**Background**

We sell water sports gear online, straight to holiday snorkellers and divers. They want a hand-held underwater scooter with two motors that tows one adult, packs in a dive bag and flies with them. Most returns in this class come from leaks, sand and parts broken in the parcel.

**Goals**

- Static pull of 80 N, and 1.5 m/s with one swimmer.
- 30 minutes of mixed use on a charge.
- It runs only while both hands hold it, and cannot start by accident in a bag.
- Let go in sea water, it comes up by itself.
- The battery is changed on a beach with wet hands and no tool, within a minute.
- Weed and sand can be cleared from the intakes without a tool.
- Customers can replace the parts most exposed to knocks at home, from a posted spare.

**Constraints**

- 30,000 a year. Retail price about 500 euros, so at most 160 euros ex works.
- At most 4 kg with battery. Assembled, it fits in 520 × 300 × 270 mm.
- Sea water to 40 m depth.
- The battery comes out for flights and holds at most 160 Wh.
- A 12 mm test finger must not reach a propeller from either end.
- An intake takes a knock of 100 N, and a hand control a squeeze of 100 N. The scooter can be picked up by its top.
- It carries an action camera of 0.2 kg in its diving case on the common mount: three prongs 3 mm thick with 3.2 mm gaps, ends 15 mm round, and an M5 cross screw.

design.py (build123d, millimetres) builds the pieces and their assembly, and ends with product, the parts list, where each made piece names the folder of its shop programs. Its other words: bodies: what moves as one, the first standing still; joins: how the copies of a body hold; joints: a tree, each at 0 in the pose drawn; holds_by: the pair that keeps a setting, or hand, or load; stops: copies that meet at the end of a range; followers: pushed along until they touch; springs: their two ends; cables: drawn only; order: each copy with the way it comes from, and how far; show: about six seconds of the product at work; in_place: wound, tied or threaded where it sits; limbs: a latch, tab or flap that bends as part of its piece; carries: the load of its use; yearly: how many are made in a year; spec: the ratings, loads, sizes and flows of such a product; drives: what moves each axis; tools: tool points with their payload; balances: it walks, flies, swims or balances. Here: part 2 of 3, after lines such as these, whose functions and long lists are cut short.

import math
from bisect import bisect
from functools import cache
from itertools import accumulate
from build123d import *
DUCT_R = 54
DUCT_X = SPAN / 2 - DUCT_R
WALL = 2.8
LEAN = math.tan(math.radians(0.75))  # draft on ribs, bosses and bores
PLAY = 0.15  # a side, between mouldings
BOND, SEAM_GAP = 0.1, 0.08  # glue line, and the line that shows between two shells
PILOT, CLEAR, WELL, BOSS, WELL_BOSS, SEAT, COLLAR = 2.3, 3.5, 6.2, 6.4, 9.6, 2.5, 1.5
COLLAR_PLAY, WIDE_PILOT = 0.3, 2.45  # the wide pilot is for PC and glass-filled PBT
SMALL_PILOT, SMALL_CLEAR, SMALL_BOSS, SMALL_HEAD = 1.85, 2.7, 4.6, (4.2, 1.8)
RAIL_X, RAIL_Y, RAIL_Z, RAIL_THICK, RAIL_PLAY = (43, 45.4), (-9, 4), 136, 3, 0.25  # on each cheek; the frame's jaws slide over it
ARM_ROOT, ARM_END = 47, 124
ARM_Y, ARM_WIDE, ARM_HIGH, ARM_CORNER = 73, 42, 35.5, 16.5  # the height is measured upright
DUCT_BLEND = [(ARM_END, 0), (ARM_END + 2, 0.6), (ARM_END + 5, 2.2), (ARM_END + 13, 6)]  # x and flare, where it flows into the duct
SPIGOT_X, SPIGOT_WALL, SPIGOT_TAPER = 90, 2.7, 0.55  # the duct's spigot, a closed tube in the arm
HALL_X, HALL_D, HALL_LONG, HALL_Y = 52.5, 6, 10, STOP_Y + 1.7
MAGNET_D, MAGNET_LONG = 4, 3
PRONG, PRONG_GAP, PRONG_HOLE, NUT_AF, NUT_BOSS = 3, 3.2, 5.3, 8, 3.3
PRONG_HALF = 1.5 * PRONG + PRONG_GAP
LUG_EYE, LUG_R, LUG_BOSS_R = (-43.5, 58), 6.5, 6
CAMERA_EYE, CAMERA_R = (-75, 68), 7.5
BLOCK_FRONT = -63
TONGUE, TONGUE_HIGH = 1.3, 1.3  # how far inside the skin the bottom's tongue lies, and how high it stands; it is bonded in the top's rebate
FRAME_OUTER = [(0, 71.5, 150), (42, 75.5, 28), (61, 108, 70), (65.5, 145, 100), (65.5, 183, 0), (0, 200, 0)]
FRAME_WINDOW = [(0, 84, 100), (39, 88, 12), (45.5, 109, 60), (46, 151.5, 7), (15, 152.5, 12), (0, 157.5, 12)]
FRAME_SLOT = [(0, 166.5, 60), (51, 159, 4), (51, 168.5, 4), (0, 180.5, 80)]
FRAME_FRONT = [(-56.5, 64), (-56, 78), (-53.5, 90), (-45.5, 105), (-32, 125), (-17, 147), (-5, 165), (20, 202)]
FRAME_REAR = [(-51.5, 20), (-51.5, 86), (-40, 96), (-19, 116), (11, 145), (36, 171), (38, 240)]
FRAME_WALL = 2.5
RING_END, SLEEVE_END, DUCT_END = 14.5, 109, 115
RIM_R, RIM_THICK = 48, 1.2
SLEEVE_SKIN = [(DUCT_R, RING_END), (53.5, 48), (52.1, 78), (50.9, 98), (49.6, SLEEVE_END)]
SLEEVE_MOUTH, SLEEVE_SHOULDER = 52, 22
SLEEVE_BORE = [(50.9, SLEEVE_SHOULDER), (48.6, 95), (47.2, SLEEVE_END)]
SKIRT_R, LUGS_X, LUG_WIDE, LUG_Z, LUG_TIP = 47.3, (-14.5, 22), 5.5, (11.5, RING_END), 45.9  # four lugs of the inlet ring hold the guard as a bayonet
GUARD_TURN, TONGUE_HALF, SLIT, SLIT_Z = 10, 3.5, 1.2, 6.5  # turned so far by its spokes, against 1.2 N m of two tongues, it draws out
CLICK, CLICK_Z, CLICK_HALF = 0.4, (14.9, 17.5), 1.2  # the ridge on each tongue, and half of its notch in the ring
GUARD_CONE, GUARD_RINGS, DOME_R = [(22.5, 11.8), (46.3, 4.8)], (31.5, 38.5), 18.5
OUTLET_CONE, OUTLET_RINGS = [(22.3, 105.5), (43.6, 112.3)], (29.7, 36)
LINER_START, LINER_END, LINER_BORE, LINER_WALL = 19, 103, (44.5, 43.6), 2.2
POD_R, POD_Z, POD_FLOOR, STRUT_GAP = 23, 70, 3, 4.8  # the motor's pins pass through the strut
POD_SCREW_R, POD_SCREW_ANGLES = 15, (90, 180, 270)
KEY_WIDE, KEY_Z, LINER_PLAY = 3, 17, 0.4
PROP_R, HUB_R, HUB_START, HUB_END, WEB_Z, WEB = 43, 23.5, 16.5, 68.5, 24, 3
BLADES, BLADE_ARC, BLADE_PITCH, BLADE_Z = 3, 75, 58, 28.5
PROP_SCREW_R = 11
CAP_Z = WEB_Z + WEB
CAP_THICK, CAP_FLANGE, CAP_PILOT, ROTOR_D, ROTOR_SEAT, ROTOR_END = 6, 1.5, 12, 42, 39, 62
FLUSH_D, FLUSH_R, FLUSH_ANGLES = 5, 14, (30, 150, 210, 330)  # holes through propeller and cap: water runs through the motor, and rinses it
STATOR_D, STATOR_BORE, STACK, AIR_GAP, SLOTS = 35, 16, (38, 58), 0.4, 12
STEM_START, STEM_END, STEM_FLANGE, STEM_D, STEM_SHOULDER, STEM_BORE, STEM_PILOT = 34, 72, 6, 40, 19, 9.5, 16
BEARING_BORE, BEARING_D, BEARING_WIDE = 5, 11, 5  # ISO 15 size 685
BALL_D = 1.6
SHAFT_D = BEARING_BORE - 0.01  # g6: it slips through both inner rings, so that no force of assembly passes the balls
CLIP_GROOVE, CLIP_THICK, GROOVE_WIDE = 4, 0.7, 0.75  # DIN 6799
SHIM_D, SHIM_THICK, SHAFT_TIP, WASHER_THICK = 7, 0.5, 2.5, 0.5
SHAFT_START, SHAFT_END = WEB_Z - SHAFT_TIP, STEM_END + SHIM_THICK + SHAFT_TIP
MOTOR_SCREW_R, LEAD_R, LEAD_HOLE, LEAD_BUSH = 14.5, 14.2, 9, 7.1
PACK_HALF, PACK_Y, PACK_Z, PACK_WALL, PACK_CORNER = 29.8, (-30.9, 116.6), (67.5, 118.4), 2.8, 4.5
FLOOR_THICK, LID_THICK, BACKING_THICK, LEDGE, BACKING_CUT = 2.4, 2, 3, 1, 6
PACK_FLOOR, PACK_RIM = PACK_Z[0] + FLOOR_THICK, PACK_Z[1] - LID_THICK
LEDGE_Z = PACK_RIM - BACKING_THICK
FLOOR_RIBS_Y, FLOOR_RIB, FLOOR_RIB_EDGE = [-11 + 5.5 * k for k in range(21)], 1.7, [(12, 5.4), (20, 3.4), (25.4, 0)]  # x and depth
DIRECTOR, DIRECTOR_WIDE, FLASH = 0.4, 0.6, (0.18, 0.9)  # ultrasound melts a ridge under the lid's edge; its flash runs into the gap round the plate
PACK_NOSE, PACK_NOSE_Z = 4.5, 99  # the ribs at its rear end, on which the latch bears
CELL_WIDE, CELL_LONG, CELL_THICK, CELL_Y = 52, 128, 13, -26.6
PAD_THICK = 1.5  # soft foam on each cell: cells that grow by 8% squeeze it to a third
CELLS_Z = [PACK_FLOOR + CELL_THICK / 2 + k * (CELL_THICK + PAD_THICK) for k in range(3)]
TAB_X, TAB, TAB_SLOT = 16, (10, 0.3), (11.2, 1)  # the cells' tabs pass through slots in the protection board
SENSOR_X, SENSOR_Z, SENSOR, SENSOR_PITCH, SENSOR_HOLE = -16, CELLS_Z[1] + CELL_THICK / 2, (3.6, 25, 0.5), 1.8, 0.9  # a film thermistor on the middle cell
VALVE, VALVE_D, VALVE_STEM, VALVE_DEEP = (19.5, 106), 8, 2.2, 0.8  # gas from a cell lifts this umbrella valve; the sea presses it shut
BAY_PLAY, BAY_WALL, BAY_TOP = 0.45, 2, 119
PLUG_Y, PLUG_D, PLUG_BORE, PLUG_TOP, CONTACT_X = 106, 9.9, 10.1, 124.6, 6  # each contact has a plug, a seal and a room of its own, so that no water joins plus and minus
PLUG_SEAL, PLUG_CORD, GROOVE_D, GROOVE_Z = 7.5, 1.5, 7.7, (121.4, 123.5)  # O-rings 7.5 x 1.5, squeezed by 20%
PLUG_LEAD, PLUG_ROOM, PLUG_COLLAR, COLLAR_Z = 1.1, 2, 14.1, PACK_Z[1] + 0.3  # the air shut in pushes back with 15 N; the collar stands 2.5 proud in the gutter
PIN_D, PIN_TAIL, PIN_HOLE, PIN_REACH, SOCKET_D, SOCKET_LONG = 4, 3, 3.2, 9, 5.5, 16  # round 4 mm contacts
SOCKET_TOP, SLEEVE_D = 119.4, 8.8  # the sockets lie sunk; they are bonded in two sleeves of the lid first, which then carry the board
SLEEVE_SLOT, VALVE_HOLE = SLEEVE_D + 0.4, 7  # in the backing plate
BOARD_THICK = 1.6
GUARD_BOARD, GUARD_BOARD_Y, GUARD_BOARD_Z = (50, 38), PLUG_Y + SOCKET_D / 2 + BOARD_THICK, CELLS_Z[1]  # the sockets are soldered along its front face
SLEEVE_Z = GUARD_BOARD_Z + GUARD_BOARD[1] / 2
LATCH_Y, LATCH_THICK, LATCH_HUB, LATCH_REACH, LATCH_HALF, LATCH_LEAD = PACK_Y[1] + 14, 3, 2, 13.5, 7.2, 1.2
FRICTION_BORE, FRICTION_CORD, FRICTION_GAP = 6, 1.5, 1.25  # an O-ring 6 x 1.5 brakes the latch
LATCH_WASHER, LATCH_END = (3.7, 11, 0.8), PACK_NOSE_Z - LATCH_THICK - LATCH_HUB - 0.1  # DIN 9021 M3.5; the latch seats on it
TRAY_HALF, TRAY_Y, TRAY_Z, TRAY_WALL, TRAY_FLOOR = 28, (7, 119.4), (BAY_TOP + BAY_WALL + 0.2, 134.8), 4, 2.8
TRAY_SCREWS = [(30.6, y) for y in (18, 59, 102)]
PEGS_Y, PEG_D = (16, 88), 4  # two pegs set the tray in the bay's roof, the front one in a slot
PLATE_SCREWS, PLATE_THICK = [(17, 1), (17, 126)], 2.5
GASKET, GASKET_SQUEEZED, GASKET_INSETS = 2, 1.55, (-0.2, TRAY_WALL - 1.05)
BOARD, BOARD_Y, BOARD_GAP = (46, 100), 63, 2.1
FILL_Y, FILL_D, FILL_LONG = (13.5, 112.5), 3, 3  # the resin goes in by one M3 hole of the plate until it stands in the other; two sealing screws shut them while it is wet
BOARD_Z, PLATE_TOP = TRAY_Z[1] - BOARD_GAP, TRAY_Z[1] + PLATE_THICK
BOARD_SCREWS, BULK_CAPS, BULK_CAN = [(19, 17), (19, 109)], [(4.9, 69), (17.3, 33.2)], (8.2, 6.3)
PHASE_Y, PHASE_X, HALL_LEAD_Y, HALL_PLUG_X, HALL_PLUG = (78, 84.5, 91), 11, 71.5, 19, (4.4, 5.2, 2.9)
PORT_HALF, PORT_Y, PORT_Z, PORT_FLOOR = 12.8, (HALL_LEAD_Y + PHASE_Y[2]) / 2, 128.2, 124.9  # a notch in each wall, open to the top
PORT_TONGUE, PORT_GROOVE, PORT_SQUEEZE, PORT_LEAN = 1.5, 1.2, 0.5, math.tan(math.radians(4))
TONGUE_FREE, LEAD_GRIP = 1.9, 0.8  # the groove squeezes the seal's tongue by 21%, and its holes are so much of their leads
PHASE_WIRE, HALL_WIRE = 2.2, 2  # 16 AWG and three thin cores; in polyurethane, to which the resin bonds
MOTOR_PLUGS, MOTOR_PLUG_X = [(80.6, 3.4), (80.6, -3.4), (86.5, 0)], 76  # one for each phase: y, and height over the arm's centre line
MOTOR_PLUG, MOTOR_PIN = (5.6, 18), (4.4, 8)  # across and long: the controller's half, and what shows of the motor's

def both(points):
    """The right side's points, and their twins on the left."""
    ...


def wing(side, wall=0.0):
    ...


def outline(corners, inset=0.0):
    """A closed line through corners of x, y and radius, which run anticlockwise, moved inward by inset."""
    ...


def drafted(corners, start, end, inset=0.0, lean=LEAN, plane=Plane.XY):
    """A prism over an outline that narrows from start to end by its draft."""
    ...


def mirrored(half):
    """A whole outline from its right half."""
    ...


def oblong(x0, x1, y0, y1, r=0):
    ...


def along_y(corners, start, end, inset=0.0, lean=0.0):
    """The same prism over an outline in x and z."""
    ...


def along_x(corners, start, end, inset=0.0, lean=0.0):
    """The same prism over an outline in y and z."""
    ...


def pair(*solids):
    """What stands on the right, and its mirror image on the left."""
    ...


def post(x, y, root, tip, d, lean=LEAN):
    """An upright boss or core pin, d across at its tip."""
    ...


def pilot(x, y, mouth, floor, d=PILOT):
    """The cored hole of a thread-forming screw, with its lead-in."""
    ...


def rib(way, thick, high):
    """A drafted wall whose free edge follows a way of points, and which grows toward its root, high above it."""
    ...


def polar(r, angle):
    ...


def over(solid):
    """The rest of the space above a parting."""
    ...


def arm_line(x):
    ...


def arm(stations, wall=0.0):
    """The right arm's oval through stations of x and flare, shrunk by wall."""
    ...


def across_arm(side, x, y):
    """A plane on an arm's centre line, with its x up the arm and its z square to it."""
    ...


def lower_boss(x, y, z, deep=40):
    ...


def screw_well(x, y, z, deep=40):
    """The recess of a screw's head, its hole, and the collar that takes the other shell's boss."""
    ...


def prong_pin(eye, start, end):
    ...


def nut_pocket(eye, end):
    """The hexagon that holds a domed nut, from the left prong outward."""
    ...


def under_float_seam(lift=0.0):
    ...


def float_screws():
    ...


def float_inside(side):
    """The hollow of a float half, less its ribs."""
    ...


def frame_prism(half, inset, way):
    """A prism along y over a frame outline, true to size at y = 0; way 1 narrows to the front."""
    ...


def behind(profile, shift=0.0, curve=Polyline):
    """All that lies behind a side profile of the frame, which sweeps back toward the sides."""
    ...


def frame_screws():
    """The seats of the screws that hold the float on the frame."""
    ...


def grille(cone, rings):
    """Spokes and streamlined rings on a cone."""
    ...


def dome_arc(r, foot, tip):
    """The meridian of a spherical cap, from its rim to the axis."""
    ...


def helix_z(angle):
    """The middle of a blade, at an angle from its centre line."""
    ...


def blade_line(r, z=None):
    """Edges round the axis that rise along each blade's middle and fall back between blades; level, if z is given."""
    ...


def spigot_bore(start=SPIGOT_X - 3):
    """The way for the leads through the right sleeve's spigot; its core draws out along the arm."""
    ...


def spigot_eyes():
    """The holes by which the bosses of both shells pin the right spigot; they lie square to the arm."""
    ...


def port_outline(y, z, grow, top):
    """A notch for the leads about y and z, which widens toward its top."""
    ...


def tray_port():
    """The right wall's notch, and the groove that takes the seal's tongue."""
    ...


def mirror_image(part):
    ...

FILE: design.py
def make_float_bottom():
    with BuildPart() as waste:
        add(float_inside(-1))
        add(over(under_float_seam(TONGUE_HIGH)))
        add([lower_boss(*at, 25) for at in float_screws()], mode=Mode.SUBTRACT)
        add([post(x, y, z, z + 16.5, BOSS + 0.6) for x, y, z in frame_screws()], mode=Mode.SUBTRACT)
    with BuildPart() as shell:
        add(wing(-1) & under_float_seam())
        add(wing(1, TONGUE))  # stock for the tongue
        add([post(x, y, z - 2, z + COLLAR + 1, WELL_BOSS + 0.3, 0) for x, y, z in float_screws()])  # stock for the collars
        add(waste.part, mode=Mode.SUBTRACT)
        for step in zip(*(screw_well(*at, 25) for at in float_screws())):
            add(step, mode=Mode.SUBTRACT)
        add([post(x, y, z, z + 14, PILOT - 0.3) for x, y, z in frame_screws()], mode=Mode.SUBTRACT)
    return shell.part


def make_float_frame():
    (eye_y, eye_z), (lug_y, lug_z), rear = CAMERA_EYE, LUG_EYE, FRAME_REAR[0][0]
    with BuildPart() as channel:
        add(frame_prism(FRAME_OUTER, FRAME_WALL, 1))
        add([frame_prism(FRAME_WINDOW, -FRAME_WALL, -1), frame_prism(FRAME_SLOT, -FRAME_WALL, -1)], mode=Mode.SUBTRACT)
        add(behind(FRAME_FRONT, FRAME_WALL + 0.5, Spline), mode=Mode.INTERSECT)
        add(wing(-1).translate((0, 0, -FRAME_WALL)), mode=Mode.SUBTRACT)
        for x, y, z in frame_screws():  # seats for the screws' heads
            add(along_y(oblong(*sorted((x - math.copysign(3.2, x), 1.2 * x)), z, z + 9), y + 4, -10, 4 * LEAN, -LEAN), mode=Mode.SUBTRACT)
        add(along_y(oblong(-PRONG_HALF - 1, PRONG_HALF + 1, 60, FRAME_WINDOW[0][1]), -60, -40), mode=Mode.SUBTRACT)
    with BuildPart() as mount:
        with BuildSketch(Plane.YZ):
            with BuildLine():
                tip = CenterArc(CAMERA_EYE, CAMERA_R, 140, 128)
                TangentArc(tip @ 0, (rear - 2, FRAME_WINDOW[0][1] - 1.2), tangent=-(tip % 0))
                Polyline((rear - 2, FRAME_WINDOW[0][1] - 1.2), (rear, FRAME_WINDOW[0][1] - 1.2), (rear, lug_z - LUG_R), (BLOCK_FRONT + 2, lug_z - LUG_R + 0.5),
                         (BLOCK_FRONT, lug_z - LUG_R + 2.5), (BLOCK_FRONT, eye_z - CAMERA_R - 0.4), tip @ 1)
            make_face()
        extrude(amount=PRONG_HALF + 1, both=True)
        add(along_y(oblong(-PRONG_HALF, PRONG_HALF, 40, 95), eye_y - 10, rear + 1, 10 * LEAN, -LEAN), mode=Mode.INTERSECT)
        add(pair(along_y(oblong(PRONG / 2, PRONG / 2 + PRONG_GAP, 40, eye_z + CAMERA_R), eye_y + CAMERA_R + 0.7, eye_y - 10, 0, -LEAN)), mode=Mode.SUBTRACT)
        with BuildSketch(Plane.YZ.offset(1 - PRONG_HALF)), Locations(CAMERA_EYE):
            Circle(LUG_R)
        extrude(amount=-NUT_BOSS - 1, taper=1)
    with BuildPart() as tongue:
        add(along_x([(rear - 1, lug_z - LUG_R + 0.3, 0), (lug_y + 6, lug_z - 6, 5.8), (lug_y + 6, lug_z + 6, 5.8), (rear - 1, lug_z + LUG_R - 0.3, 0)], 0, PRONG_HALF))
        add(along_y(oblong(PRONG / 2 + 0.1, PRONG / 2 + PRONG_GAP - 0.1, 40, 80), rear - 1, -30, -2 * LEAN, LEAN), mode=Mode.INTERSECT)
    jaws = [along_y(oblong(RAIL_X[0], RAIL_X[1] + 1.5, *sorted(RAIL_Z + way * (RAIL_THICK / 2 + RAIL_PLAY + dz) for dz in (0, RAIL_THICK))), 12, RAIL_Y[0] - 1, -12 * LEAN, LEAN)
            for way in (-1, 1)]
    with BuildPart() as frame:
        add(frame_prism(FRAME_OUTER, 0, 1))
        add([frame_prism(FRAME_WINDOW, 0, -1), frame_prism(FRAME_SLOT, 0, -1)], mode=Mode.SUBTRACT)
        add(behind(FRAME_FRONT, 0, Spline), mode=Mode.INTERSECT)
        front = min(frame.faces(), key=lambda face: face.normal_at().Y)
        fillet([edge for edge in front.edges() if edge.center().Z < FRAME_OUTER[-2][1] - 1], 1.5)
        add(pair(*jaws))
        add(behind(FRAME_REAR), mode=Mode.SUBTRACT)
        add(wing(-1), mode=Mode.SUBTRACT)
        add(channel.part, mode=Mode.SUBTRACT)
        add(mount.part)
        add(pair(tongue.solid()))
        add(along_y(oblong(-5.3, 5.3, lug_z + LUG_R + 1, FRAME_WINDOW[0][1] - 5.5, 1), rear + 1, BLOCK_FRONT - 1.3, 0, LEAN), mode=Mode.SUBTRACT)  # cores the neck
        for x0, x1 in ((-6.4, -4.8), (-1.4, 1.4), (4.8, 6.4)):  # and the block, beside the tongues
            add(along_y(oblong(x0, x1, lug_z - LUG_R + 2.2, lug_z + LUG_R - 0.5), rear + 0.5, BLOCK_FRONT + 3.5, 0, LEAN), mode=Mode.SUBTRACT)
        add([prong_pin(CAMERA_EYE, -15, 15), nut_pocket(CAMERA_EYE, -15), prong_pin(LUG_EYE, -15, 15)], mode=Mode.SUBTRACT)
        add([post(x, y, z, z + 12, CLEAR, 0) for x, y, z in frame_screws()], mode=Mode.SUBTRACT)
    return frame.part


# The thrusters' pieces


def sleeve_bore(start=RING_END - 1, end=SLEEVE_END + 1):
    """The inside of the right sleeve, with the key that clocks the liner and the inlet ring."""
    with BuildPart() as bore:
        with BuildSketch(Plane.YZ):
            Polygon((0, start), (SLEEVE_MOUTH + (SLEEVE_SHOULDER - start) * LEAN, start), (SLEEVE_MOUTH, SLEEVE_SHOULDER), *SLEEVE_BORE, (SLEEVE_BORE[-1][0] - 0.1, end),
                    (0, end), align=None)
        revolve(axis=Axis.Z)
        add(along_x(oblong(-KEY_WIDE / 2, KEY_WIDE / 2, KEY_Z, SLEEVE_SHOULDER), -SLEEVE_MOUTH - 1, -SLEEVE_BORE[0][0] - 0.05), mode=Mode.SUBTRACT)
    return thruster(1) * bore.solid()


def thruster(side):
    """Where a thruster's own coordinates lie."""
    return Plane((side * DUCT_X, 0, DUCT_R), x_dir=(-side, 0, 0), z_dir=(0, 1, 0)).location


def make_right_sleeve():
    with BuildPart() as barrel:
        with BuildSketch(Plane.YZ):
            with BuildLine():
                Spline(SLEEVE_SKIN)
                Polyline(SLEEVE_SKIN[-1], (0, SLEEVE_END), (0, RING_END), SLEEVE_SKIN[0])
            make_face()
        revolve(axis=Axis.Z)
    with BuildPart() as stub:  # blends the arm's oval into the barrel
        for x, flare in DUCT_BLEND:
            with BuildSketch(Plane.YZ.offset(x)), Locations((ARM_Y, arm_line(x))):
                RectangleRounded(ARM_WIDE + 2 * flare, ARM_HIGH + flare / 3, ARM_CORNER + flare / 6)
        loft()
    with BuildPart() as sleeve:
        add(thruster(1) * barrel.solid())
        add(stub.part)
        add(arm([(SPIGOT_X, -SPIGOT_TAPER), (ARM_END + 1, 0)], WALL + 0.04))
        add([sleeve_bore(), spigot_bore()], mode=Mode.SUBTRACT)
        add(spigot_eyes(), mode=Mode.SUBTRACT)
    return sleeve.part


def make_left_sleeve():
    return mirror_image(make_right_sleeve())


def opposite(*solids):
    """What stands on one side of a duct, and its twins half a turn on."""
    return [*solids, *(s.rotate(Axis.Z, 180) for s in solids)]


def bayonet_slots():
    """The guard's two L-shaped slots on its +y side: a way in from the rear edge, and the seat of the lug, whose end is the stop."""
    (low, high), end, slots = LUG_Z, LINER_START + 1, []
    for x in LUGS_X:
        bearing = [math.degrees(math.acos((x + way * LUG_WIDE / 2) / r)) + GUARD_TURN for way in (-1, 1) for r in (LUG_TIP, SKIRT_R)]
        turned_x = [polar(r, a)[0] for r, a in zip((LUG_TIP, SKIRT_R) * 2, bearing)]
        start, mouth, stop = min(turned_x) - 0.3, max(turned_x) + 0.3, x + LUG_WIDE / 2 + 0.1
        slots.append(along_y([(start, low - 0.3, 0), (stop, low - 0.3, 0), (stop, high + 0.1, 0), (mouth + 1.5, high + 0.1, 0), (mouth, high + 0.6, 0), (mouth, end, 0), (start, end, 0)], 36, 49))
    return slots


def make_inlet_ring():
    spigot, bore = SLEEVE_MOUTH - 0.05, SKIRT_R - 0.05
    with BuildPart() as lugs:
        add(opposite(*(drafted(oblong(x - LUG_WIDE / 2, x + LUG_WIDE / 2, 34, DUCT_R), *LUG_Z[::-1]) for x in LUGS_X)))
        add(turned((LUG_TIP + 0.4, LUG_Z[0]), (SKIRT_R + 0.5, LUG_Z[0]), (SKIRT_R + 0.5, LUG_Z[1]), (LUG_TIP, LUG_Z[1])), mode=Mode.INTERSECT)
    with BuildPart() as ring:
        with BuildSketch(Plane.XZ):
            with BuildLine():
                ThreePointArc((RIM_R + 0.6, RIM_THICK), (52, 7.2), (DUCT_R, RING_END))
                Polyline((DUCT_R, RING_END), (spigot, RING_END), (spigot - 0.05, LINER_START - 0.4), (spigot - 0.4, LINER_START), (spigot - 1.5, LINER_START), (spigot - 1.7, 7.5),
                         (SKIRT_R + 1.5, 7.5), (SKIRT_R + 1.35, CLICK_Z[1]), (bore + 0.04, CLICK_Z[1]), (bore, RING_END), (SKIRT_R + 0.1, RIM_THICK + 0.3), (SKIRT_R + 0.4, RIM_THICK),
                         (RIM_R + 0.6, RIM_THICK))
            make_face()
        revolve(axis=Axis.Z)
        add(lugs.part)
        add(opposite(drafted(oblong(-CLICK_HALF, CLICK_HALF, LUG_TIP, SKIRT_R + 2.2), CLICK_Z[0] - 0.2, LINER_START, 0, -LEAN)), mode=Mode.SUBTRACT)
        add(drafted(oblong(-DUCT_R, -SKIRT_R - 2.2, -KEY_WIDE / 2, KEY_WIDE / 2), KEY_Z - 0.3, LINER_START + 1, -BOND, -LEAN), mode=Mode.SUBTRACT)  # takes the sleeve's key
    return ring.part


def make_guard():
    (hub_r, hub_z), end, crest_r = GUARD_CONE[0], LINER_START - 0.2, SKIRT_R - 0.05 + CLICK
    with BuildPart() as ridge:
        add(drafted(mirrored([(2.1, SKIRT_R - 0.9, 0), (0.4, crest_r, 0)]), CLICK_Z[0], end - 0.2, 0, 0))
        add(along_x([(SKIRT_R - 1, 0, 0), (crest_r + 0.5, 0, 0), (crest_r + 0.5, CLICK_Z[1] - 2.2, 0), (SKIRT_R - 1, end + 0.4, 0)], -TONGUE_HALF, TONGUE_HALF), mode=Mode.INTERSECT)  # its lead-in
    slits = [drafted(oblong(*sorted((way * TONGUE_HALF, way * (TONGUE_HALF + SLIT))), 43, DUCT_R), SLIT_Z, end + 1, 0, -LEAN) for way in (-1, 1)]
    with BuildPart() as guard:
        with BuildSketch(Plane.YZ):
            Polygon((SKIRT_R - 1.1, 0), (RIM_R - 0.4, 0), (RIM_R, 0.5), (RIM_R, RIM_THICK), (SKIRT_R, RIM_THICK), (SKIRT_R - 0.2, RING_END - 1),
                    (SKIRT_R - 0.5, end), (SKIRT_R - 1.65, end), (SKIRT_R - 1.9, GUARD_CONE[1][1] + 0.3), align=None)
            with BuildLine():
                add([dome_arc(DOME_R, hub_z, -0.5), dome_arc(DOME_R - 2, hub_z, 1.5)])
                Line((0, -0.5), (0, 1.5))
                Polyline((DOME_R, hub_z), (hub_r - 1.3, hub_z), (hub_r - 1, hub_z - 2.2), (hub_r - 0.5, hub_z - 2.7), (hub_r + 0.6, hub_z - 2.7), (hub_r + 1.1, hub_z - 2.2),
                         (hub_r + 1.3, hub_z - 0.4), (hub_r + 1.1, hub_z + 2.6), (DOME_R - 1.9, hub_z + 2.6), (DOME_R - 2, hub_z))
            make_face()
        revolve(axis=Axis.Z)
        add(opposite(ridge.solid()))
        add(opposite(*slits, *bayonet_slots()), mode=Mode.SUBTRACT)
        add(grille(GUARD_CONE, GUARD_RINGS))
    return guard.part


def make_liner():
    (front, rear), floor, flange = LINER_BORE, POD_Z + POD_FLOOR, SLEEVE_MOUTH - LINER_PLAY
    with BuildPart() as vane:
        with BuildSketch(Plane.YZ.offset(POD_R - 1)):
            Polygon((-0.5, floor), (0.5, floor), (1, floor + 4), (1.3, LINER_END), (-1.3, LINER_END), (-1, floor + 4), align=None)
        extrude(amount=rear + 2.2 - POD_R)
    with BuildPart() as liner:
        with BuildSketch(Plane.YZ):
            Polygon((front + 1, LINER_START), (flange, LINER_START), (flange, SLEEVE_SHOULDER - 0.4), (flange - 0.3, SLEEVE_SHOULDER),
                    (front + LINER_WALL, SLEEVE_SHOULDER), (rear + LINER_WALL, LINER_END), (rear, LINER_END), (front, SLEEVE_SHOULDER + 1), align=None)
            Polygon((STEM_PILOT / 2 + 0.4, POD_Z), (POD_R, POD_Z), (POD_R + 0.4, LINER_END), (POD_R - 1.7, LINER_END), (POD_R - 2.1, floor), (STEM_PILOT / 2, floor),
                    (STEM_PILOT / 2, POD_Z + 0.4), align=None)
        revolve(axis=Axis.Z)
        with PolarLocations(0, 3, 90, 270):
            add(vane.part)
        half = STRUT_GAP / 2 + 1.7  # the hollow strut takes the motor's leads to the arm
        add(along_x([(-half, floor, half - 0.2), (half, floor, half - 0.2), (half + 0.35, LINER_END, 0), (-half - 0.35, LINER_END, 0)], POD_R - 1.5, rear + 1.2))
        add(along_x([(-STRUT_GAP / 2, floor + 2, 2.2), (STRUT_GAP / 2, floor + 2, 2.2), (STRUT_GAP / 2 + 0.3, LINER_END + 1, 0), (-STRUT_GAP / 2 - 0.3, LINER_END + 1, 0)],
                    POD_R - 4, DUCT_R), mode=Mode.SUBTRACT)
        (r0, z0), (r1, z1) = SLEEVE_BORE[:2]  # ribs centre it in the sleeve
        with PolarLocations(0, 4, 45):
            add(Solid.make_loft([Plane.XY.offset(z) * outline(oblong(front + 0.6, r - PLAY, -half, half)) for r, z, half in ((r0, z0 - 1, 1.3), (r1, z1, 0.55))], ruled=True))
        with Locations((-SLEEVE_MOUTH, 0, LINER_START + 1.5)):
            Box(3.2, KEY_WIDE + 2 * BOND, 5, mode=Mode.SUBTRACT)
        for x, y in (polar(POD_SCREW_R, a) for a in POD_SCREW_ANGLES):
            add(post(x, y, floor - 1, LINER_END, BOSS - 0.4))
            add([pilot(x, y, LINER_END, LINER_END - 10, WIDE_PILOT), post(x, y, POD_Z - 1, LINER_END - 12, 2.6)], mode=Mode.SUBTRACT)
        with Locations((0, 0, POD_Z + 1)), PolarLocations(MOTOR_SCREW_R, 4, 45):
            Cylinder(1.7, 6, mode=Mode.SUBTRACT)
        add(post(LEAD_R, 0, POD_Z + 1, POD_Z - STEM_FLANGE, LEAD_HOLE - 0.4))  # clocks the motor, and keeps its leads off the metal
        add(post(LEAD_R, 0, floor + 0.5, POD_Z - STEM_FLANGE - 0.5, LEAD_BUSH), mode=Mode.SUBTRACT)
    return liner.part


def make_outlet_grille():
    rear, seat, places = LINER_BORE[1], SLEEVE_END + PLAY, [polar(POD_SCREW_R, a) for a in POD_SCREW_ANGLES]

    def cone(wall):
        with BuildPart() as part:
            with BuildSketch(Plane.YZ):
                with BuildLine():
                    r, z = POD_R + 0.4 - wall, OUTLET_CONE[0][1]
                    add(dome_arc(r - 0.3, z + 3.2 - wall / 2, DUCT_END + 2 - wall))
                    Polyline((0, DUCT_END + 2 - wall), (0, LINER_END - wall), (r + (0.1 if wall else -0.05), LINER_END - wall), (r, z), (r - 0.3, z + 3.2 - wall / 2))
                make_face()
            revolve(axis=Axis.Z)
        return part.part

    with BuildPart() as outlet:
        add(cone(0))
        add(grille(OUTLET_CONE, OUTLET_RINGS))
        add(cone(2).cut(*(post(x, y, DUCT_END + 3, LINER_END - 3, WELL_BOSS - 0.2) for x, y in places)), mode=Mode.SUBTRACT)
        with BuildSketch(Plane.YZ):
            Polygon((rear, LINER_END + PLAY), (rear + 1.8, LINER_END + PLAY), (rear + 2, seat + 2), (47.2, seat + 2), (47.3, seat), (49.5, seat), (49, 112.5), (47.5, DUCT_END),
                    (rear - 0.5, DUCT_END), (rear - 1.2, OUTLET_CONE[1][1] - 0.4), align=None)
        revolve(axis=Axis.Z)
        for x, y in places:
            add([post(x, y, DUCT_END + 3, LINER_END + SEAT, WELL), post(x, y, LINER_END - 1, LINER_END + SEAT + 1, CLEAR, 0)], mode=Mode.SUBTRACT)
    return outlet.part


def make_right_propeller():
    with BuildPart() as blade:
        for k in range(-4, 5):
            angle, full = k * BLADE_ARC / 8, 1 - (k / 4) ** 2
            with BuildSketch(Plane.XZ.rotated((0, 0, angle))):
                z, root, tip = helix_z(angle), 0.6 + 1.3 * full, 0.55 + 0.3 * full
                Polygon((HUB_R - 1, z - root), (PROP_R + 1, z - tip), (PROP_R + 1, z + tip), (HUB_R - 1, z + root), align=None)
        loft()
        with BuildSketch():
            with BuildLine():
                tip = CenterArc((0, 0), PROP_R, 1.5 - BLADE_ARC / 2, BLADE_ARC - 3)
                Polyline(tip @ 1, (0, 0), tip @ 0)
            plan = make_face()
            fillet(plan.vertices().sort_by(Axis.X)[1:], 10)
        extrude(amount=HUB_END, mode=Mode.INTERSECT)
    with BuildPart() as propeller:  # the hub is widest along the blades, and has draft both ways from there
        add(Solid.make_loft([Wire(blade_line(HUB_R - 0.5, HUB_START)), Wire(blade_line(HUB_R + 0.2)), Wire(blade_line(HUB_R - 0.5, HUB_END))], ruled=True))
        with BuildSketch(Plane.XZ.rotated((0, 0, 180 / BLADES))):
            Polygon((0, HUB_START), (HUB_R - 4.5, HUB_START), (HUB_R - 4.7, WEB_Z), (CAP_PILOT / 2 + 0.05, WEB_Z), (CAP_PILOT / 2 + 0.05, CAP_Z - 0.4), (CAP_PILOT / 2 + 0.4, CAP_Z),
                    (HUB_R - 2.2, CAP_Z), (HUB_R - 1.7, HUB_END), (0, HUB_END), align=None)
            Polygon((HUB_R - 2.5, HUB_START), (HUB_R + 1, HUB_START), (HUB_R + 1, HUB_START + 4), align=None)
        revolve(axis=Axis.Z, mode=Mode.SUBTRACT)
        with PolarLocations(0, BLADES):
            add(blade.part)
        with Locations((0, 0, WEB_Z + 1)), PolarLocations(PROP_SCREW_R, 2, 90):
            Cylinder(1.7, 6, mode=Mode.SUBTRACT)
        with Locations(*((*polar(FLUSH_R, a), WEB_Z + 1) for a in FLUSH_ANGLES)):
            Cylinder(FLUSH_D / 2, 6, mode=Mode.SUBTRACT)
    return propeller.part


def make_left_propeller():
    return mirror_image(make_right_propeller())


STEM_OUTSIDE = [(STATOR_BORE / 2 - 0.42, STEM_START), (STATOR_BORE / 2 - 0.02, STEM_START + 0.4), (STATOR_BORE / 2 - 0.02, STACK[1]), (STEM_SHOULDER / 2, STACK[1]),
                (STEM_SHOULDER / 2, POD_Z - STEM_FLANGE), (STEM_D / 2 - 0.4, POD_Z - STEM_FLANGE), (STEM_D / 2, POD_Z - STEM_FLANGE + 0.4), (STEM_D / 2, POD_Z - 0.4),
                (STEM_D / 2 - 0.4, POD_Z), (STEM_PILOT / 2 - 0.08, POD_Z), (STEM_PILOT / 2 - 0.08, STEM_END - 0.4), (STEM_PILOT / 2 - 0.48, STEM_END)]
BEARING_SEAT = (BEARING_D + 0.02) / 2  # a slip fit; retaining compound holds the outer rings, and sets with the shaft in place
STEM_INSIDE = [(BEARING_SEAT + 0.3, STEM_END), (BEARING_SEAT, STEM_END - 0.3), (BEARING_SEAT, STEM_END - BEARING_WIDE), (STEM_BORE / 2, STEM_END - BEARING_WIDE),
               (STEM_BORE / 2, STEM_START + BEARING_WIDE), (BEARING_SEAT, STEM_START + BEARING_WIDE), (BEARING_SEAT, STEM_START + 0.3), (BEARING_SEAT + 0.3, STEM_START)]


def make_motor_stem():
    with BuildPart() as stem:
        with BuildSketch(Plane.YZ):
            Polygon(*STEM_OUTSIDE, *STEM_INSIDE, align=None)
        revolve(axis=Axis.Z)
        with Locations((0, 0, POD_Z)):
            with PolarLocations(MOTOR_SCREW_R, 4, 45):
                Hole(1.5, STEM_FLANGE + 1)
            with Locations((LEAD_R, 0)):
                Hole(LEAD_HOLE / 2, STEM_FLANGE + 1)
    return stem.part


CAP_SEAT = ROTOR_SEAT / 2 - 0.04  # a plain land centres the magnet ring; it is anodised and bonded with epoxy, so that no metal touches
CAP_KEY, CAP_KEY_LONG = CAP_SEAT - 0.3, 2  # a smaller step is knurled as the epoxy's key; its crests stay 0.15 or more under the land

CAP_OUTSIDE = [(CAP_PILOT / 2 - 0.43, WEB_Z), (CAP_PILOT / 2 - 0.03, WEB_Z + 0.4), (CAP_PILOT / 2 - 0.03, CAP_Z), (ROTOR_D / 2 - 0.5, CAP_Z), (ROTOR_D / 2, CAP_Z + 0.5),
               (ROTOR_D / 2, CAP_Z + CAP_FLANGE), (CAP_SEAT, CAP_Z + CAP_FLANGE), (CAP_SEAT, CAP_Z + CAP_THICK - CAP_KEY_LONG - 0.3), (CAP_KEY, CAP_Z + CAP_THICK - CAP_KEY_LONG),
               (CAP_KEY, CAP_Z + CAP_THICK - 0.2), (CAP_KEY - 0.2, CAP_Z + CAP_THICK), (3.4, CAP_Z + CAP_THICK), (3.4, STEM_START - 0.1)]
CAP_BORE = 5.02  # reamed for retaining compound; a clip takes the thrust


def make_rotor_cap():
    with BuildPart() as cap:
        with BuildSketch(Plane.XZ):
            Polygon((CAP_BORE / 2, WEB_Z), *CAP_OUTSIDE, (CAP_BORE / 2, STEM_START - 0.1), align=None)
        revolve(axis=Axis.Z)
        with Locations((0, 0, CAP_Z + CAP_THICK)), PolarLocations(PROP_SCREW_R, 2, 90):
            Hole(1.5, CAP_THICK + 1)
        with Locations(*((*polar(FLUSH_R, a), CAP_Z + CAP_THICK) for a in FLUSH_ANGLES)):
            Hole(FLUSH_D / 2, CAP_THICK + 1)
    return cap.part


def make_motor_shaft():
    """Both ends are alike."""
    r = SHAFT_D / 2
    end = [(0, 0), (r - 0.4, 0), (r, 0.4), (r, SHAFT_TIP - GROOVE_WIDE), (CLIP_GROOVE / 2, SHAFT_TIP - GROOVE_WIDE), (CLIP_GROOVE / 2, SHAFT_TIP), (r, SHAFT_TIP)]
    with BuildPart() as shaft:
        with BuildSketch(Plane.XZ):
            Polygon(*((x, SHAFT_START + z) for x, z in end), *((x, SHAFT_END - z) for x, z in end[::-1]), align=None)
        revolve(axis=Axis.Z)
    return shaft.part


# The battery's pieces


def pack_outline():
    return oblong(-PACK_HALF, PACK_HALF, *PACK_Y, PACK_CORNER)


def make_battery_case():
    foot = [(x, PACK_Z[0] - deep, 6 if deep else 0) for x, deep in FLOOR_RIB_EDGE]
    with BuildPart() as room:
        add(drafted(pack_outline(), PACK_RIM + 1, PACK_FLOOR, PACK_WALL - 0.1))
        fillet(room.faces().sort_by(Axis.Z)[0].edges(), 1)
        add(drafted(pack_outline(), PACK_RIM + 1, LEDGE_Z, PACK_WALL - LEDGE))
    with BuildPart() as ribs:
        add([rib([(way * PACK_HALF, y, foot[0][1]) for way in (-1, 1)], FLOOR_RIB, 8) for y in FLOOR_RIBS_Y])
        add(along_y(mirrored([*foot, (foot[-1][0], PACK_Z[0] + 1, 0)]), *PACK_Y), mode=Mode.INTERSECT)
    with BuildPart() as case:
        add(drafted(pack_outline(), PACK_RIM, PACK_Z[0]))
        fillet(case.faces().sort_by(Axis.Z)[0].edges(), 3.6)  # the cover's nose slides under these corners
        add(ribs.part)
        add([rib([(x, y, PACK_NOSE_Z + 0.05) for y in (PACK_Y[1] - 1, PACK_Y[1] + PACK_NOSE - 0.2)], 1.6, PACK_RIM - PACK_NOSE_Z - 0.05) for x in (-4, 0, 4)])
        add(room.part, mode=Mode.SUBTRACT)
    return case.part


def backing_outline():
    """Its corners are cut off for the lid's four lips."""
    inset = PACK_WALL - LEDGE + 0.2
    x, front, rear = PACK_HALF - inset, PACK_Y[0] + inset, PACK_Y[1] - inset
    return mirrored([(x - BACKING_CUT, front, 2), (x, front + BACKING_CUT, 2), (x, rear - BACKING_CUT, 2), (x - BACKING_CUT, rear, 2)])


def make_backing_plate():
    with BuildPart() as plate:
        with BuildSketch():
            add(Face(outline(backing_outline())))
            with Locations((0, PLUG_Y)):
                SlotCenterToCenter(2 * CONTACT_X, SLEEVE_SLOT, mode=Mode.SUBTRACT)
            with Locations(VALVE):
                Circle(VALVE_HOLE / 2, mode=Mode.SUBTRACT)
        extrude(amount=BACKING_THICK)
    return plate.part


def energy_director():
    """The ridge round the lid's weld face, as it is moulded."""
    middle = (PACK_WALL - LEDGE) / 2
    outer, inner = (drafted(pack_outline(), PACK_RIM, PACK_RIM - DIRECTOR, middle + way * DIRECTOR_WIDE / 2, -way * (DIRECTOR_WIDE / 2 - 0.05) / DIRECTOR) for way in (-1, 1))
    return outer.cut(inner)


def lid_body():
    r, (low, high), contacts = PLUG_D / 2, GROOVE_Z, both([(CONTACT_X, PLUG_Y)])
    with BuildPart() as lips:
        add(drafted(pack_outline(), PACK_RIM, PACK_RIM - 2, PACK_WALL - LEDGE + 0.1, 3 * LEAN))
        add(drafted(backing_outline(), PACK_RIM - 3, PACK_RIM + 1, -0.9, 0), mode=Mode.SUBTRACT)
    with BuildPart() as lid:
        add([drafted(pack_outline(), PACK_RIM, PACK_Z[1]), lips.part])
        with Locations(*contacts):  # the plugs, each with its O-ring's groove
            add(turned((0, PACK_Z[1]), (r + 0.03, PACK_Z[1]), (r, low), (GROOVE_D / 2, low), (GROOVE_D / 2, high), (r, high), (r - 0.02, PLUG_TOP - 0.4), (r - 0.4, PLUG_TOP), (0, PLUG_TOP)))
        add([post(x, y, PACK_RIM, SLEEVE_Z, SLEEVE_D - 0.1) for x, y in contacts])
        for x, y in contacts:
            add([post(x, y, SLEEVE_Z - 1, SOCKET_TOP, SOCKET_D + 0.05, LEAN * 2 / 3), post(x, y, SOCKET_TOP - 1, PLUG_TOP, PIN_D + 0.4, 0), post(x, y, PLUG_TOP, PLUG_TOP - 0.7, PIN_D + 0.4, 1),
                 post(x, y, SLEEVE_Z, SLEEVE_Z + 0.5, SOCKET_D, 1)], mode=Mode.SUBTRACT)
        with Locations((*VALVE, PACK_Z[1])):
            CounterBoreHole(VALVE_STEM / 2, VALVE_D / 2 + 0.8, VALVE_DEEP, LID_THICK + 1)
            with PolarLocations(VALVE_D / 2 - 1.3, 2):
                Hole(0.6, LID_THICK + 1)
    return lid.part


def make_battery_lid():
    """As welded: its energy director has melted."""
    outer, inner = (drafted(pack_outline(), PACK_RIM + 1, PACK_RIM - FLASH[1], PACK_WALL - LEDGE + inset, lean) for inset, lean in ((0, LEAN), (FLASH[0], 0)))
    with BuildPart() as lid:
        add([lid_body(), outer.cut(inner)])
    return lid.part


def tab_slots():
    """In the protection board's own x and y, from the lowest cell up; each tab lies on its slot's lower wall."""
    return [(side * TAB_X, z - GUARD_BOARD_Z + (TAB_SLOT[1] - TAB[1]) / 2) for z in CELLS_Z for side in (-1, 1)]


def sensor_holes():
    return [(way * SENSOR_PITCH / 2 - SENSOR_X, SENSOR_Z + SENSOR[2] / 2 - GUARD_BOARD_Z) for way in (-1, 1)]


def make_protection_board():
    with BuildPart() as board:
        with BuildSketch():
            RectangleRounded(*GUARD_BOARD, 1)
            with Locations(*tab_slots()):
                SlotOverall(*TAB_SLOT, mode=Mode.SUBTRACT)
            with Locations(*sensor_holes()):
                Circle(SENSOR_HOLE / 2, mode=Mode.SUBTRACT)
        extrude(amount=BOARD_THICK)
    return board.part


PAD_OUTLINE = oblong(0.5 - CELL_WIDE / 2, CELL_WIDE / 2 - 0.5, CELL_Y + 0.5, CELL_Y + CELL_LONG, 3)


def make_cell_pad():
    with BuildPart() as pad:
        with BuildSketch():
            add(Face(outline(PAD_OUTLINE)))
        extrude(amount=PAD_THICK)
    return pad.part


def make_battery_latch():
    with BuildPart() as latch:
        plan = mirrored([(LATCH_HALF, -LATCH_REACH, 5), (LATCH_HALF, 7.5, 5), (4, 14, 3)])
        add([drafted(plan, -LATCH_LEAD, -LATCH_THICK), drafted(plan, -LATCH_LEAD, 0, 0, 1)])  # the bevel lifts the pack home
        add(pair(rib([(LATCH_HALF - 1.2, y, -LATCH_THICK - LATCH_HUB) for y in (5 - LATCH_REACH, 5.5)], 1.6, LATCH_HUB + 1)))
        add(drafted(oblong(-1.3, 1.3, 7, 13, 1.1), -1, -LATCH_THICK - 8))  # the fin that the fingers turn
        add(post(0, 0, -LATCH_THICK, -LATCH_THICK - LATCH_HUB, LATCH_WASHER[1] + 0.6))
        add(post(0, 0, -LATCH_THICK - LATCH_HUB, -LATCH_THICK, FRICTION_BORE + 2 * FRICTION_GAP), mode=Mode.SUBTRACT)  # squeezes the O-ring onto the post
        Hole(FRICTION_BORE / 2 + PLAY, LATCH_THICK + 1)
    return latch.part


# The controller's pieces


def tray_outline(inset=0):
    return oblong(inset - TRAY_HALF, TRAY_HALF - inset, TRAY_Y[0] + inset, TRAY_Y[1] - inset, 7 - inset)


def make_controller_tray():
    bottom, top = TRAY_Z
    floor, board, ceiling, r = bottom + TRAY_FLOOR, BOARD_Z - BOARD_THICK, PLUG_TOP + PLUG_ROOM, PLUG_BORE / 2
    collar = oblong(-CONTACT_X - PLUG_COLLAR / 2, CONTACT_X + PLUG_COLLAR / 2, PLUG_Y - PLUG_COLLAR / 2, PLUG_Y + PLUG_COLLAR / 2, PLUG_COLLAR / 2 - 0.5)
    with BuildPart() as room:
        add(drafted(tray_outline(), top + 1, floor, TRAY_WALL))
        add([post(x, y, bottom, board, SMALL_BOSS) for x, y in both(BOARD_SCREWS)], mode=Mode.SUBTRACT)
        add(drafted(collar, bottom, ceiling + 2, -0.1), mode=Mode.SUBTRACT)
    with BuildPart() as tray:
        add(drafted(tray_outline(), top - GASKET_SQUEEZED, bottom))
        add(drafted(tray_outline(), top - 3, top - 0.1, TRAY_WALL - 1))  # the lip inside the gasket
        add([post(x, y, top - GASKET_SQUEEZED, bottom + 1, BOSS) for x, y in both(TRAY_SCREWS)])
        add([post(x, y, top - 3, top, 4.8, 0) for x, y in both(TRAY_SCREWS)])  # the plate seats on these
        add(drafted(collar, bottom, COLLAR_Z))
        with Locations(*((0, y) for y in PEGS_Y)):
            add(turned((0, BAY_TOP + 0.2), (PEG_D / 2 - 0.4, BAY_TOP + 0.2), (PEG_D / 2, BAY_TOP + 0.6), (PEG_D / 2, bottom), (0, bottom)))
        add(room.part, mode=Mode.SUBTRACT)
        with Locations(*both([(CONTACT_X, PLUG_Y)])):  # the bores of the battery's plugs
            add(turned((0, COLLAR_Z), (r + 0.45, COLLAR_Z), (r + 0.02, COLLAR_Z + PLUG_LEAD), (r - 0.02, PLUG_TOP), (r - 0.05, ceiling), (0, ceiling)), mode=Mode.SUBTRACT)
        with Locations(*((x, PLUG_Y, ceiling + 2) for x in (-CONTACT_X, CONTACT_X))):
            CounterSinkHole((PIN_D + BOND) / 2, PIN_D / 2 + 0.5, 3, 90)
        add([pilot(x, y, top, top - 10, WIDE_PILOT) for x, y in both(TRAY_SCREWS)], mode=Mode.SUBTRACT)
        add([pilot(x, y, board, floor + 1, SMALL_PILOT) for x, y in both(BOARD_SCREWS)], mode=Mode.SUBTRACT)
        add(pair(*tray_port()), mode=Mode.SUBTRACT)
    return tray.part


PLATE_OUTLINE = mirrored([(22, PLATE_SCREWS[0][1] - 5.5, 5), (35.2, 12, 5), (35.2, 24, 3), (29, 29, 3), (29, 48, 3), (35.2, 53, 3), (35.2, 65, 3), (29, 70, 3), (29, 91, 3),
                          (35.2, 96, 3), (35.2, 106, 5), (22, PLATE_SCREWS[1][1] + 5.5, 5)])


def make_heat_plate():
    with BuildPart() as plate:
        with BuildSketch():
            add(Face(outline(PLATE_OUTLINE)))
            with Locations(*both(TRAY_SCREWS + PLATE_SCREWS)):
                Circle(CLEAR / 2, mode=Mode.SUBTRACT)
            with Locations(*((0, y) for y in FILL_Y)):
                Circle(FILL_D / 2, mode=Mode.SUBTRACT)
        extrude(amount=PLATE_THICK)
    return plate.part


def make_tray_gasket():
    with BuildPart() as gasket:
        with BuildSketch():
            add(Face(outline(tray_outline(GASKET_INSETS[0]))))
            add(Face(outline(tray_outline(GASKET_INSETS[1]))), mode=Mode.SUBTRACT)
        extrude(amount=GASKET)
    return gasket.part


def make_cable_seal():
    """Closes the notch, and holds the resin in while it sets. The leads' bare ends are drawn through its holes before they are soldered, or pushed into their plug."""
    top = TRAY_Z[1] - GASKET_SQUEEZED + PORT_SQUEEZE - PORT_Z
    with BuildPart() as seal:
        add(drafted(port_outline(0, 0, PORT_SQUEEZE, top), -TRAY_WALL / 2, TRAY_WALL / 2, 0, 0))
        add(drafted(port_outline(0, 0, PORT_GROOVE, top), -TONGUE_FREE / 2, TONGUE_FREE / 2, 0, 0))
        for y, d in ((HALL_LEAD_Y, HALL_WIRE), *((y, PHASE_WIRE) for y in PHASE_Y)):
            with Locations((y - PORT_Y, 0, TRAY_WALL / 2)):
                Hole(round(LEAD_GRIP * d, 1) / 2, TRAY_WALL + 1)
    return seal.part


def make_controller_board():
    with BuildPart() as board:
        with BuildSketch():
            RectangleRounded(*BOARD, 3)
            with Locations(*((x, y - BOARD_Y) for x, y in both(BOARD_SCREWS))):
                Circle(SMALL_CLEAR / 2, mode=Mode.SUBTRACT)
            with Locations(*both([(CONTACT_X, PLUG_Y - BOARD_Y)])):
                Circle(PIN_HOLE / 2, mode=Mode.SUBTRACT)
        extrude(amount=BOARD_THICK)
    return board.part


# Bought parts


def turned(*profile):
    with BuildPart() as part:
        with BuildSketch(Plane.XZ):
            Polygon(*profile, align=None)
        revolve(axis=Axis.Z)
    return part.part


def ring(bore, outside, start, end):
    return turned((bore / 2, start), (outside / 2, start), (outside / 2, end), (bore / 2, end))


def make_tapping_screw(d, long, head, high, tip):
    with BuildPart() as screw:
        add(turned((0, -long), (0.3, -long), (d / 2, tip - long), (d / 2, 0), (head / 2, 0), (head / 2, 0.58 * high), (0.33 * head, high), (0, high)))
        with Locations((0, 0, high)):
            for turn in (0, 90):
                Box(0.5 * head, 0.12 * head, high, rotation=(0, 0, turn), mode=Mode.SUBTRACT)
    return screw.part


def make_fill_screw():
    """M3 x 3, pan head; the O-ring in the groove under its head is left out"""
    with BuildPart() as screw:
        add(turned((0, -FILL_LONG), (1.2, -FILL_LONG), (FILL_D / 2, 0.3 - FILL_LONG), (FILL_D / 2, 0), (3, 0), (3, 1.5), (2, 2.4), (0, 2.4)))
        with Locations((0, 0, 2.4)):
            for turn in (0, 90):
                Box(3, 0.7, 2.4, rotation=(0, 0, turn), mode=Mode.SUBTRACT)
    return screw.part


def make_cap_screw():
    """ISO 4762 M3 x 8"""
    with BuildPart() as screw:
        add(turned((0, -8), (1.2, -8), (1.5, -7.7), (1.5, 0), (2.75, 0), (2.75, 2.7), (2.45, 3), (0, 3)))
        with BuildSketch(Plane.XY.offset(3)):
            RegularPolygon(1.25, 6, major_radius=False)
        extrude(amount=-1.5, mode=Mode.SUBTRACT)
    return screw.part


def make_domed_nut():
    """DIN 1587 M5"""
    with BuildPart() as nut:
        with BuildSketch():
            RegularPolygon(NUT_AF / 2, 6, major_radius=False)
        extrude(amount=4)
        add(turned((0, 0), (4, 0), (4.7, 0.55), (4.7, 3.45), (4, 4), (0, 4)), mode=Mode.INTERSECT)
        with BuildSketch(Plane.XZ):
            with BuildLine():
                dome = CenterArc((0, 6.2), 3.8, 0, 90)
                Polyline(dome @ 1, (0, 4), (3.8, 4), dome @ 0)
            make_face()
        revolve(axis=Axis.Z)
        Cylinder(2.5, 12, mode=Mode.SUBTRACT)
    return nut.part


THUMB_LONG, THUMB_STEM, THUMB_COLLAR, KNOB_D, KNOB_LONG = 20.5, 21, 11, 20, 15


def make_thumb_screw():
    """The M5 screw of action camera mounts, with its star knob."""
    with BuildPart() as screw:
        with BuildSketch(Plane.XY.offset(THUMB_STEM)) as star:
            Circle(KNOB_D / 2)
            with PolarLocations(KNOB_D / 2 + 2.6, 5):
                Circle(5.2, mode=Mode.SUBTRACT)
            fillet(star.vertices(), 1.2)
        extrude(amount=KNOB_LONG)
        add(turned((0, THUMB_STEM), (4.8, THUMB_STEM), (KNOB_D / 2 + 0.1, THUMB_STEM + 6), (KNOB_D / 2 + 0.1, THUMB_STEM + KNOB_LONG - 2), (KNOB_D / 2 - 2, THUMB_STEM + KNOB_LONG),
                   (0, THUMB_STEM + KNOB_LONG)), mode=Mode.INTERSECT)
        add(turned((0, -THUMB_LONG), (2, -THUMB_LONG), (2.5, 0.5 - THUMB_LONG), (2.5, 0), (4.8, 0), (THUMB_COLLAR / 2, 0.7), (THUMB_COLLAR / 2, 3.5), (4.3, 5),
                   (4.5, THUMB_STEM + 1), (0, THUMB_STEM + 1)))
    return screw.part


def make_stator():
    """Teeth and coils, without their skin of epoxy"""
    with BuildPart() as coil:
        with BuildSketch(Plane.YZ.offset(STEM_SHOULDER / 2 + 0.8)), Locations((0, (STACK[0] - 3 + ROTOR_END) / 2)):
            RectangleRounded(5, ROTOR_END - STACK[0] + 3, 2.3)
        extrude(amount=5.4)
    with BuildPart() as stator:
        add(ring(STATOR_BORE, STATOR_D, *STACK))
        with Locations((0, 0, sum(STACK) / 2)), PolarLocations(STATOR_D / 2, SLOTS, 180 / SLOTS):
            Box(2.4, 1.8, STACK[1] - STACK[0], mode=Mode.SUBTRACT)
        with PolarLocations(0, SLOTS):
            add(coil.part)
    return stator.part


def make_magnet_ring():
    """Steel ring and magnets, without their skin of epoxy"""
    seat, bore = CAP_Z + CAP_FLANGE, STATOR_D / 2 + AIR_GAP
    return turned((ROTOR_SEAT / 2, seat), (ROTOR_D / 2, seat), (ROTOR_D / 2, ROTOR_END), (ROTOR_SEAT / 2, ROTOR_END), (ROTOR_SEAT / 2, STACK[1] + 1),
                  (bore, STACK[1] + 1), (bore, STACK[0] - 1), (ROTOR_SEAT / 2, STACK[0] - 1))


def ball_row(play=0.0):
    return Solid.make_torus((BEARING_BORE + BEARING_D) / 4, BALL_D / 2 + play, Plane.XY.offset(BEARING_WIDE / 2))


def make_inner_ring():
    with BuildPart() as inner:
        add(ring(BEARING_BORE, 6.9, 0, BEARING_WIDE))
        add(ball_row(0.03), mode=Mode.SUBTRACT)
    return inner.part


def make_outer_ring():
    r = BEARING_D / 2
    with BuildPart() as outer:
        add(turned((3.65, 0), (r - 0.3, 0), (r, 0.3), (r, BEARING_WIDE - 0.3), (r - 0.3, BEARING_WIDE), (3.65, BEARING_WIDE)))
        add(ball_row())
    return outer.part


def make_e_clip():
    with BuildPart() as clip:
        with BuildSketch():
            Circle(4.5)
            Circle(CLIP_GROOVE / 2, mode=Mode.SUBTRACT)
            Polygon((0, -1.67), (1.1, -1.67), (5, -2.4), (5, 2.4), (1.1, 1.67), (0, 1.67), align=None, mode=Mode.SUBTRACT)
        extrude(amount=CLIP_THICK)
    return clip.part


def make_magnet():
    r = MAGNET_D / 2
    return turned((0, 0), (r - 0.15, 0), (r, 0.2), (r, MAGNET_LONG - 0.2), (r - 0.15, MAGNET_LONG), (0, MAGNET_LONG))


def make_hall_switch():
    return turned((0, 0), (HALL_D / 2 - 0.4, 0), (HALL_D / 2, 0.4), (HALL_D / 2, HALL_LONG), (0, HALL_LONG))


def make_cell():
    """The plus tab, which is the narrower, is at +x."""
    with BuildPart() as cell:
        Box(CELL_WIDE, CELL_LONG, CELL_THICK, align=(Align.CENTER, Align.MIN, Align.CENTER))
        fillet(cell.edges().filter_by(Axis.Y), 2.5)
        for x, wide in ((-TAB_X, TAB[0]), (TAB_X, TAB[0] - 1)):
            with Locations((x, CELL_LONG, 0)):
                Box(wide, GUARD_BOARD_Y + 1 - CELL_Y - CELL_LONG, TAB[1], align=(Align.CENTER, Align.MIN, Align.CENTER))
    return cell.part


def cell_places():
    """The middle cell is turned over, so that its minus lies above the lowest cell's plus."""
    return [Location((0, CELL_Y, z), (0, 180 * k, 0)) for k, z in enumerate(CELLS_Z)]


def pad_places():
    return [Location((0, 0, z + CELL_THICK / 2)) for z in CELLS_Z]


def make_cell_thermistor():
    wide, long, thick = SENSOR
    front = GUARD_BOARD_Y - BOARD_THICK - 2
    with BuildPart() as sensor:
        with Locations((SENSOR_X, front, SENSOR_Z + thick / 2)):
            Box(wide, long, thick, align=(Align.CENTER, Align.MAX, Align.CENTER))
            with GridLocations(SENSOR_PITCH, 0, 2, 1):
                Box(thick, GUARD_BOARD_Y + 1 - front, thick, align=(Align.CENTER, Align.MIN, Align.CENTER))
    return sensor.part


def make_relief_valve():
    r, neck = VALVE_STEM / 2, VALVE_DEEP - LID_THICK
    return turned((0, neck - 1.2), (r - 0.3, neck - 1.2), (r + 0.4, neck - 0.3), (r + 0.4, neck), (r, neck), (r, 0), (VALVE_D / 2, 0), (VALVE_D / 2, 0.3), (r, VALVE_DEEP - 0.1), (0, VALVE_DEEP - 0.1))


def guard_board_place():
    return Plane((0, GUARD_BOARD_Y - BOARD_THICK, GUARD_BOARD_Z), x_dir=(-1, 0, 0), z_dir=(0, 1, 0)).location


def make_potting():
    """The resin round the board and between the cells and the walls, which bear on it under 4 bar. It ends just over the top cell's edge, and the cells, in a slip film, grow upward."""
    with BuildPart() as resin:
        add(drafted(pack_outline(), CELLS_Z[-1] + CELL_THICK / 2 + 0.2, PACK_FLOOR, PACK_WALL - 0.5))
        add([make_battery_case(), make_battery_lid(), guard_board_place() * make_protection_board(), make_cell_thermistor()], mode=Mode.SUBTRACT)
        add([*(place * make_cell() for place in cell_places()), *(place * make_cell_pad() for place in pad_places())], mode=Mode.SUBTRACT)
        add([post(x, y, SOCKET_TOP - SOCKET_LONG, SOCKET_TOP, SOCKET_D + BOND, 0) for x, y in both([(CONTACT_X, PLUG_Y)])], mode=Mode.SUBTRACT)
        with Locations(guard_board_place() * Location((0, 0, BOARD_THICK + 0.7))):
            Box(GUARD_BOARD[0] - 1, GUARD_BOARD[1] - 2, 1.4, mode=Mode.SUBTRACT)  # it flows round the board's parts
    return max(resin.solids(), key=lambda solid: solid.volume)


def make_controller_potting():
    """The resin that fills the closed tray and buries the board on both sides: it seals and grips the pins and every lead, backs walls and seals against the water,
    and leads the board's 7.4 W to the plate with 3 K in the mean, and 13 K at most under the bridges. It flows round the board's small parts too"""
    board = BOARD_Z - BOARD_THICK
    with BuildPart() as resin:
        add(drafted(tray_outline(), TRAY_Z[1], TRAY_Z[0] + TRAY_FLOOR, TRAY_WALL + 0.02))
        add([post(0, y, PLATE_TOP - FILL_LONG, PLATE_TOP, FILL_D, 0) for y in FILL_Y], mode=Mode.SUBTRACT)
        add(make_controller_tray(), mode=Mode.SUBTRACT)
        add([post(x, y, COLLAR_Z, PLUG_TOP + PLUG_ROOM + 1, PLUG_BORE + 1, 0) for x, y in both([(CONTACT_X, PLUG_Y)])], mode=Mode.SUBTRACT)
        add(drafted(oblong(-BOARD[0] / 2, BOARD[0] / 2, BOARD_Y - BOARD[1] / 2, BOARD_Y + BOARD[1] / 2, 3), board, BOARD_Z, 0, 0), mode=Mode.SUBTRACT)
        add([post(x, y, BOARD_Z, BOARD_Z + SMALL_HEAD[1], SMALL_HEAD[0], 0) for x, y in both(BOARD_SCREWS)], mode=Mode.SUBTRACT)
        add([post(x, y, PLUG_TOP, BOARD_Z + 0.5, PIN_D, 0) for x, y in both([(CONTACT_X, PLUG_Y)])], mode=Mode.SUBTRACT)
        add([post(x, y, board, board - BULK_CAN[1], BULK_CAN[0], 0) for x, y in both(BULK_CAPS)], mode=Mode.SUBTRACT)
        with Locations(*both([(HALL_PLUG_X - HALL_PLUG[0] / 2, HALL_LEAD_Y - 0.6, board - HALL_PLUG[2] / 2)])):
            Box(*HALL_PLUG, mode=Mode.SUBTRACT)
    return max(resin.solids(), key=lambda solid: solid.volume)


def make_motor_plug():
    """One phase's pin in its socket as one body, with the lead drawn through it, simplified. The motor's slim half passes the stem, the bush, the strut and the spigot."""
    (fat, long), (slim, out), bore = MOTOR_PLUG, MOTOR_PIN, PHASE_WIRE / 2
    start, end = -(long + out) / 2, (long + out) / 2
    return turned((bore, start), (slim / 2 - 0.7, start), (slim / 2, start + 2), (slim / 2, start + out), (fat / 2, start + out), (fat / 2, end - 3), (bore + 0.5, end), (bore, end))


def make_contact_pin():
    """From the board's face toward the battery."""
    long = BOARD_Z - BOARD_THICK - SOCKET_TOP + PIN_REACH
    return turned((0, -BOARD_THICK - 0.5), (PIN_TAIL / 2, -BOARD_THICK - 0.5), (PIN_TAIL / 2, 0), (PIN_D / 2, 0), (PIN_D / 2, long - 1), (PIN_D / 2 - 0.8, long), (0, long))


def make_contact_socket():
    r = SOCKET_D / 2
    return turned((0, -SOCKET_LONG), (r - 0.3, -SOCKET_LONG), (r, 0.3 - SOCKET_LONG), (r, 0), (PIN_D / 2 + 0.3, 0), (PIN_D / 2 - 0.01, -0.5), (PIN_D / 2 - 0.01, -PIN_REACH - 2),
                  (0, -PIN_REACH - 2))


def make_o_ring(bore, cord):
    with BuildPart() as seal:
        Torus((bore + cord) / 2, cord / 2)
    return seal.part


def toward(origin, way):
    """A place whose z points that way."""
    return Plane(origin, z_dir=way).location


def on_arm(side, x, y):
    return side * x, y, arm_line(x)


def on_plug(side, k, along=0):
    """A point on the axis of a phase's plug in the arm."""
    y, height = MOTOR_PLUGS[k]
    return tuple(across_arm(side, MOTOR_PLUG_X, y).from_local_coords((along, 0, height)))
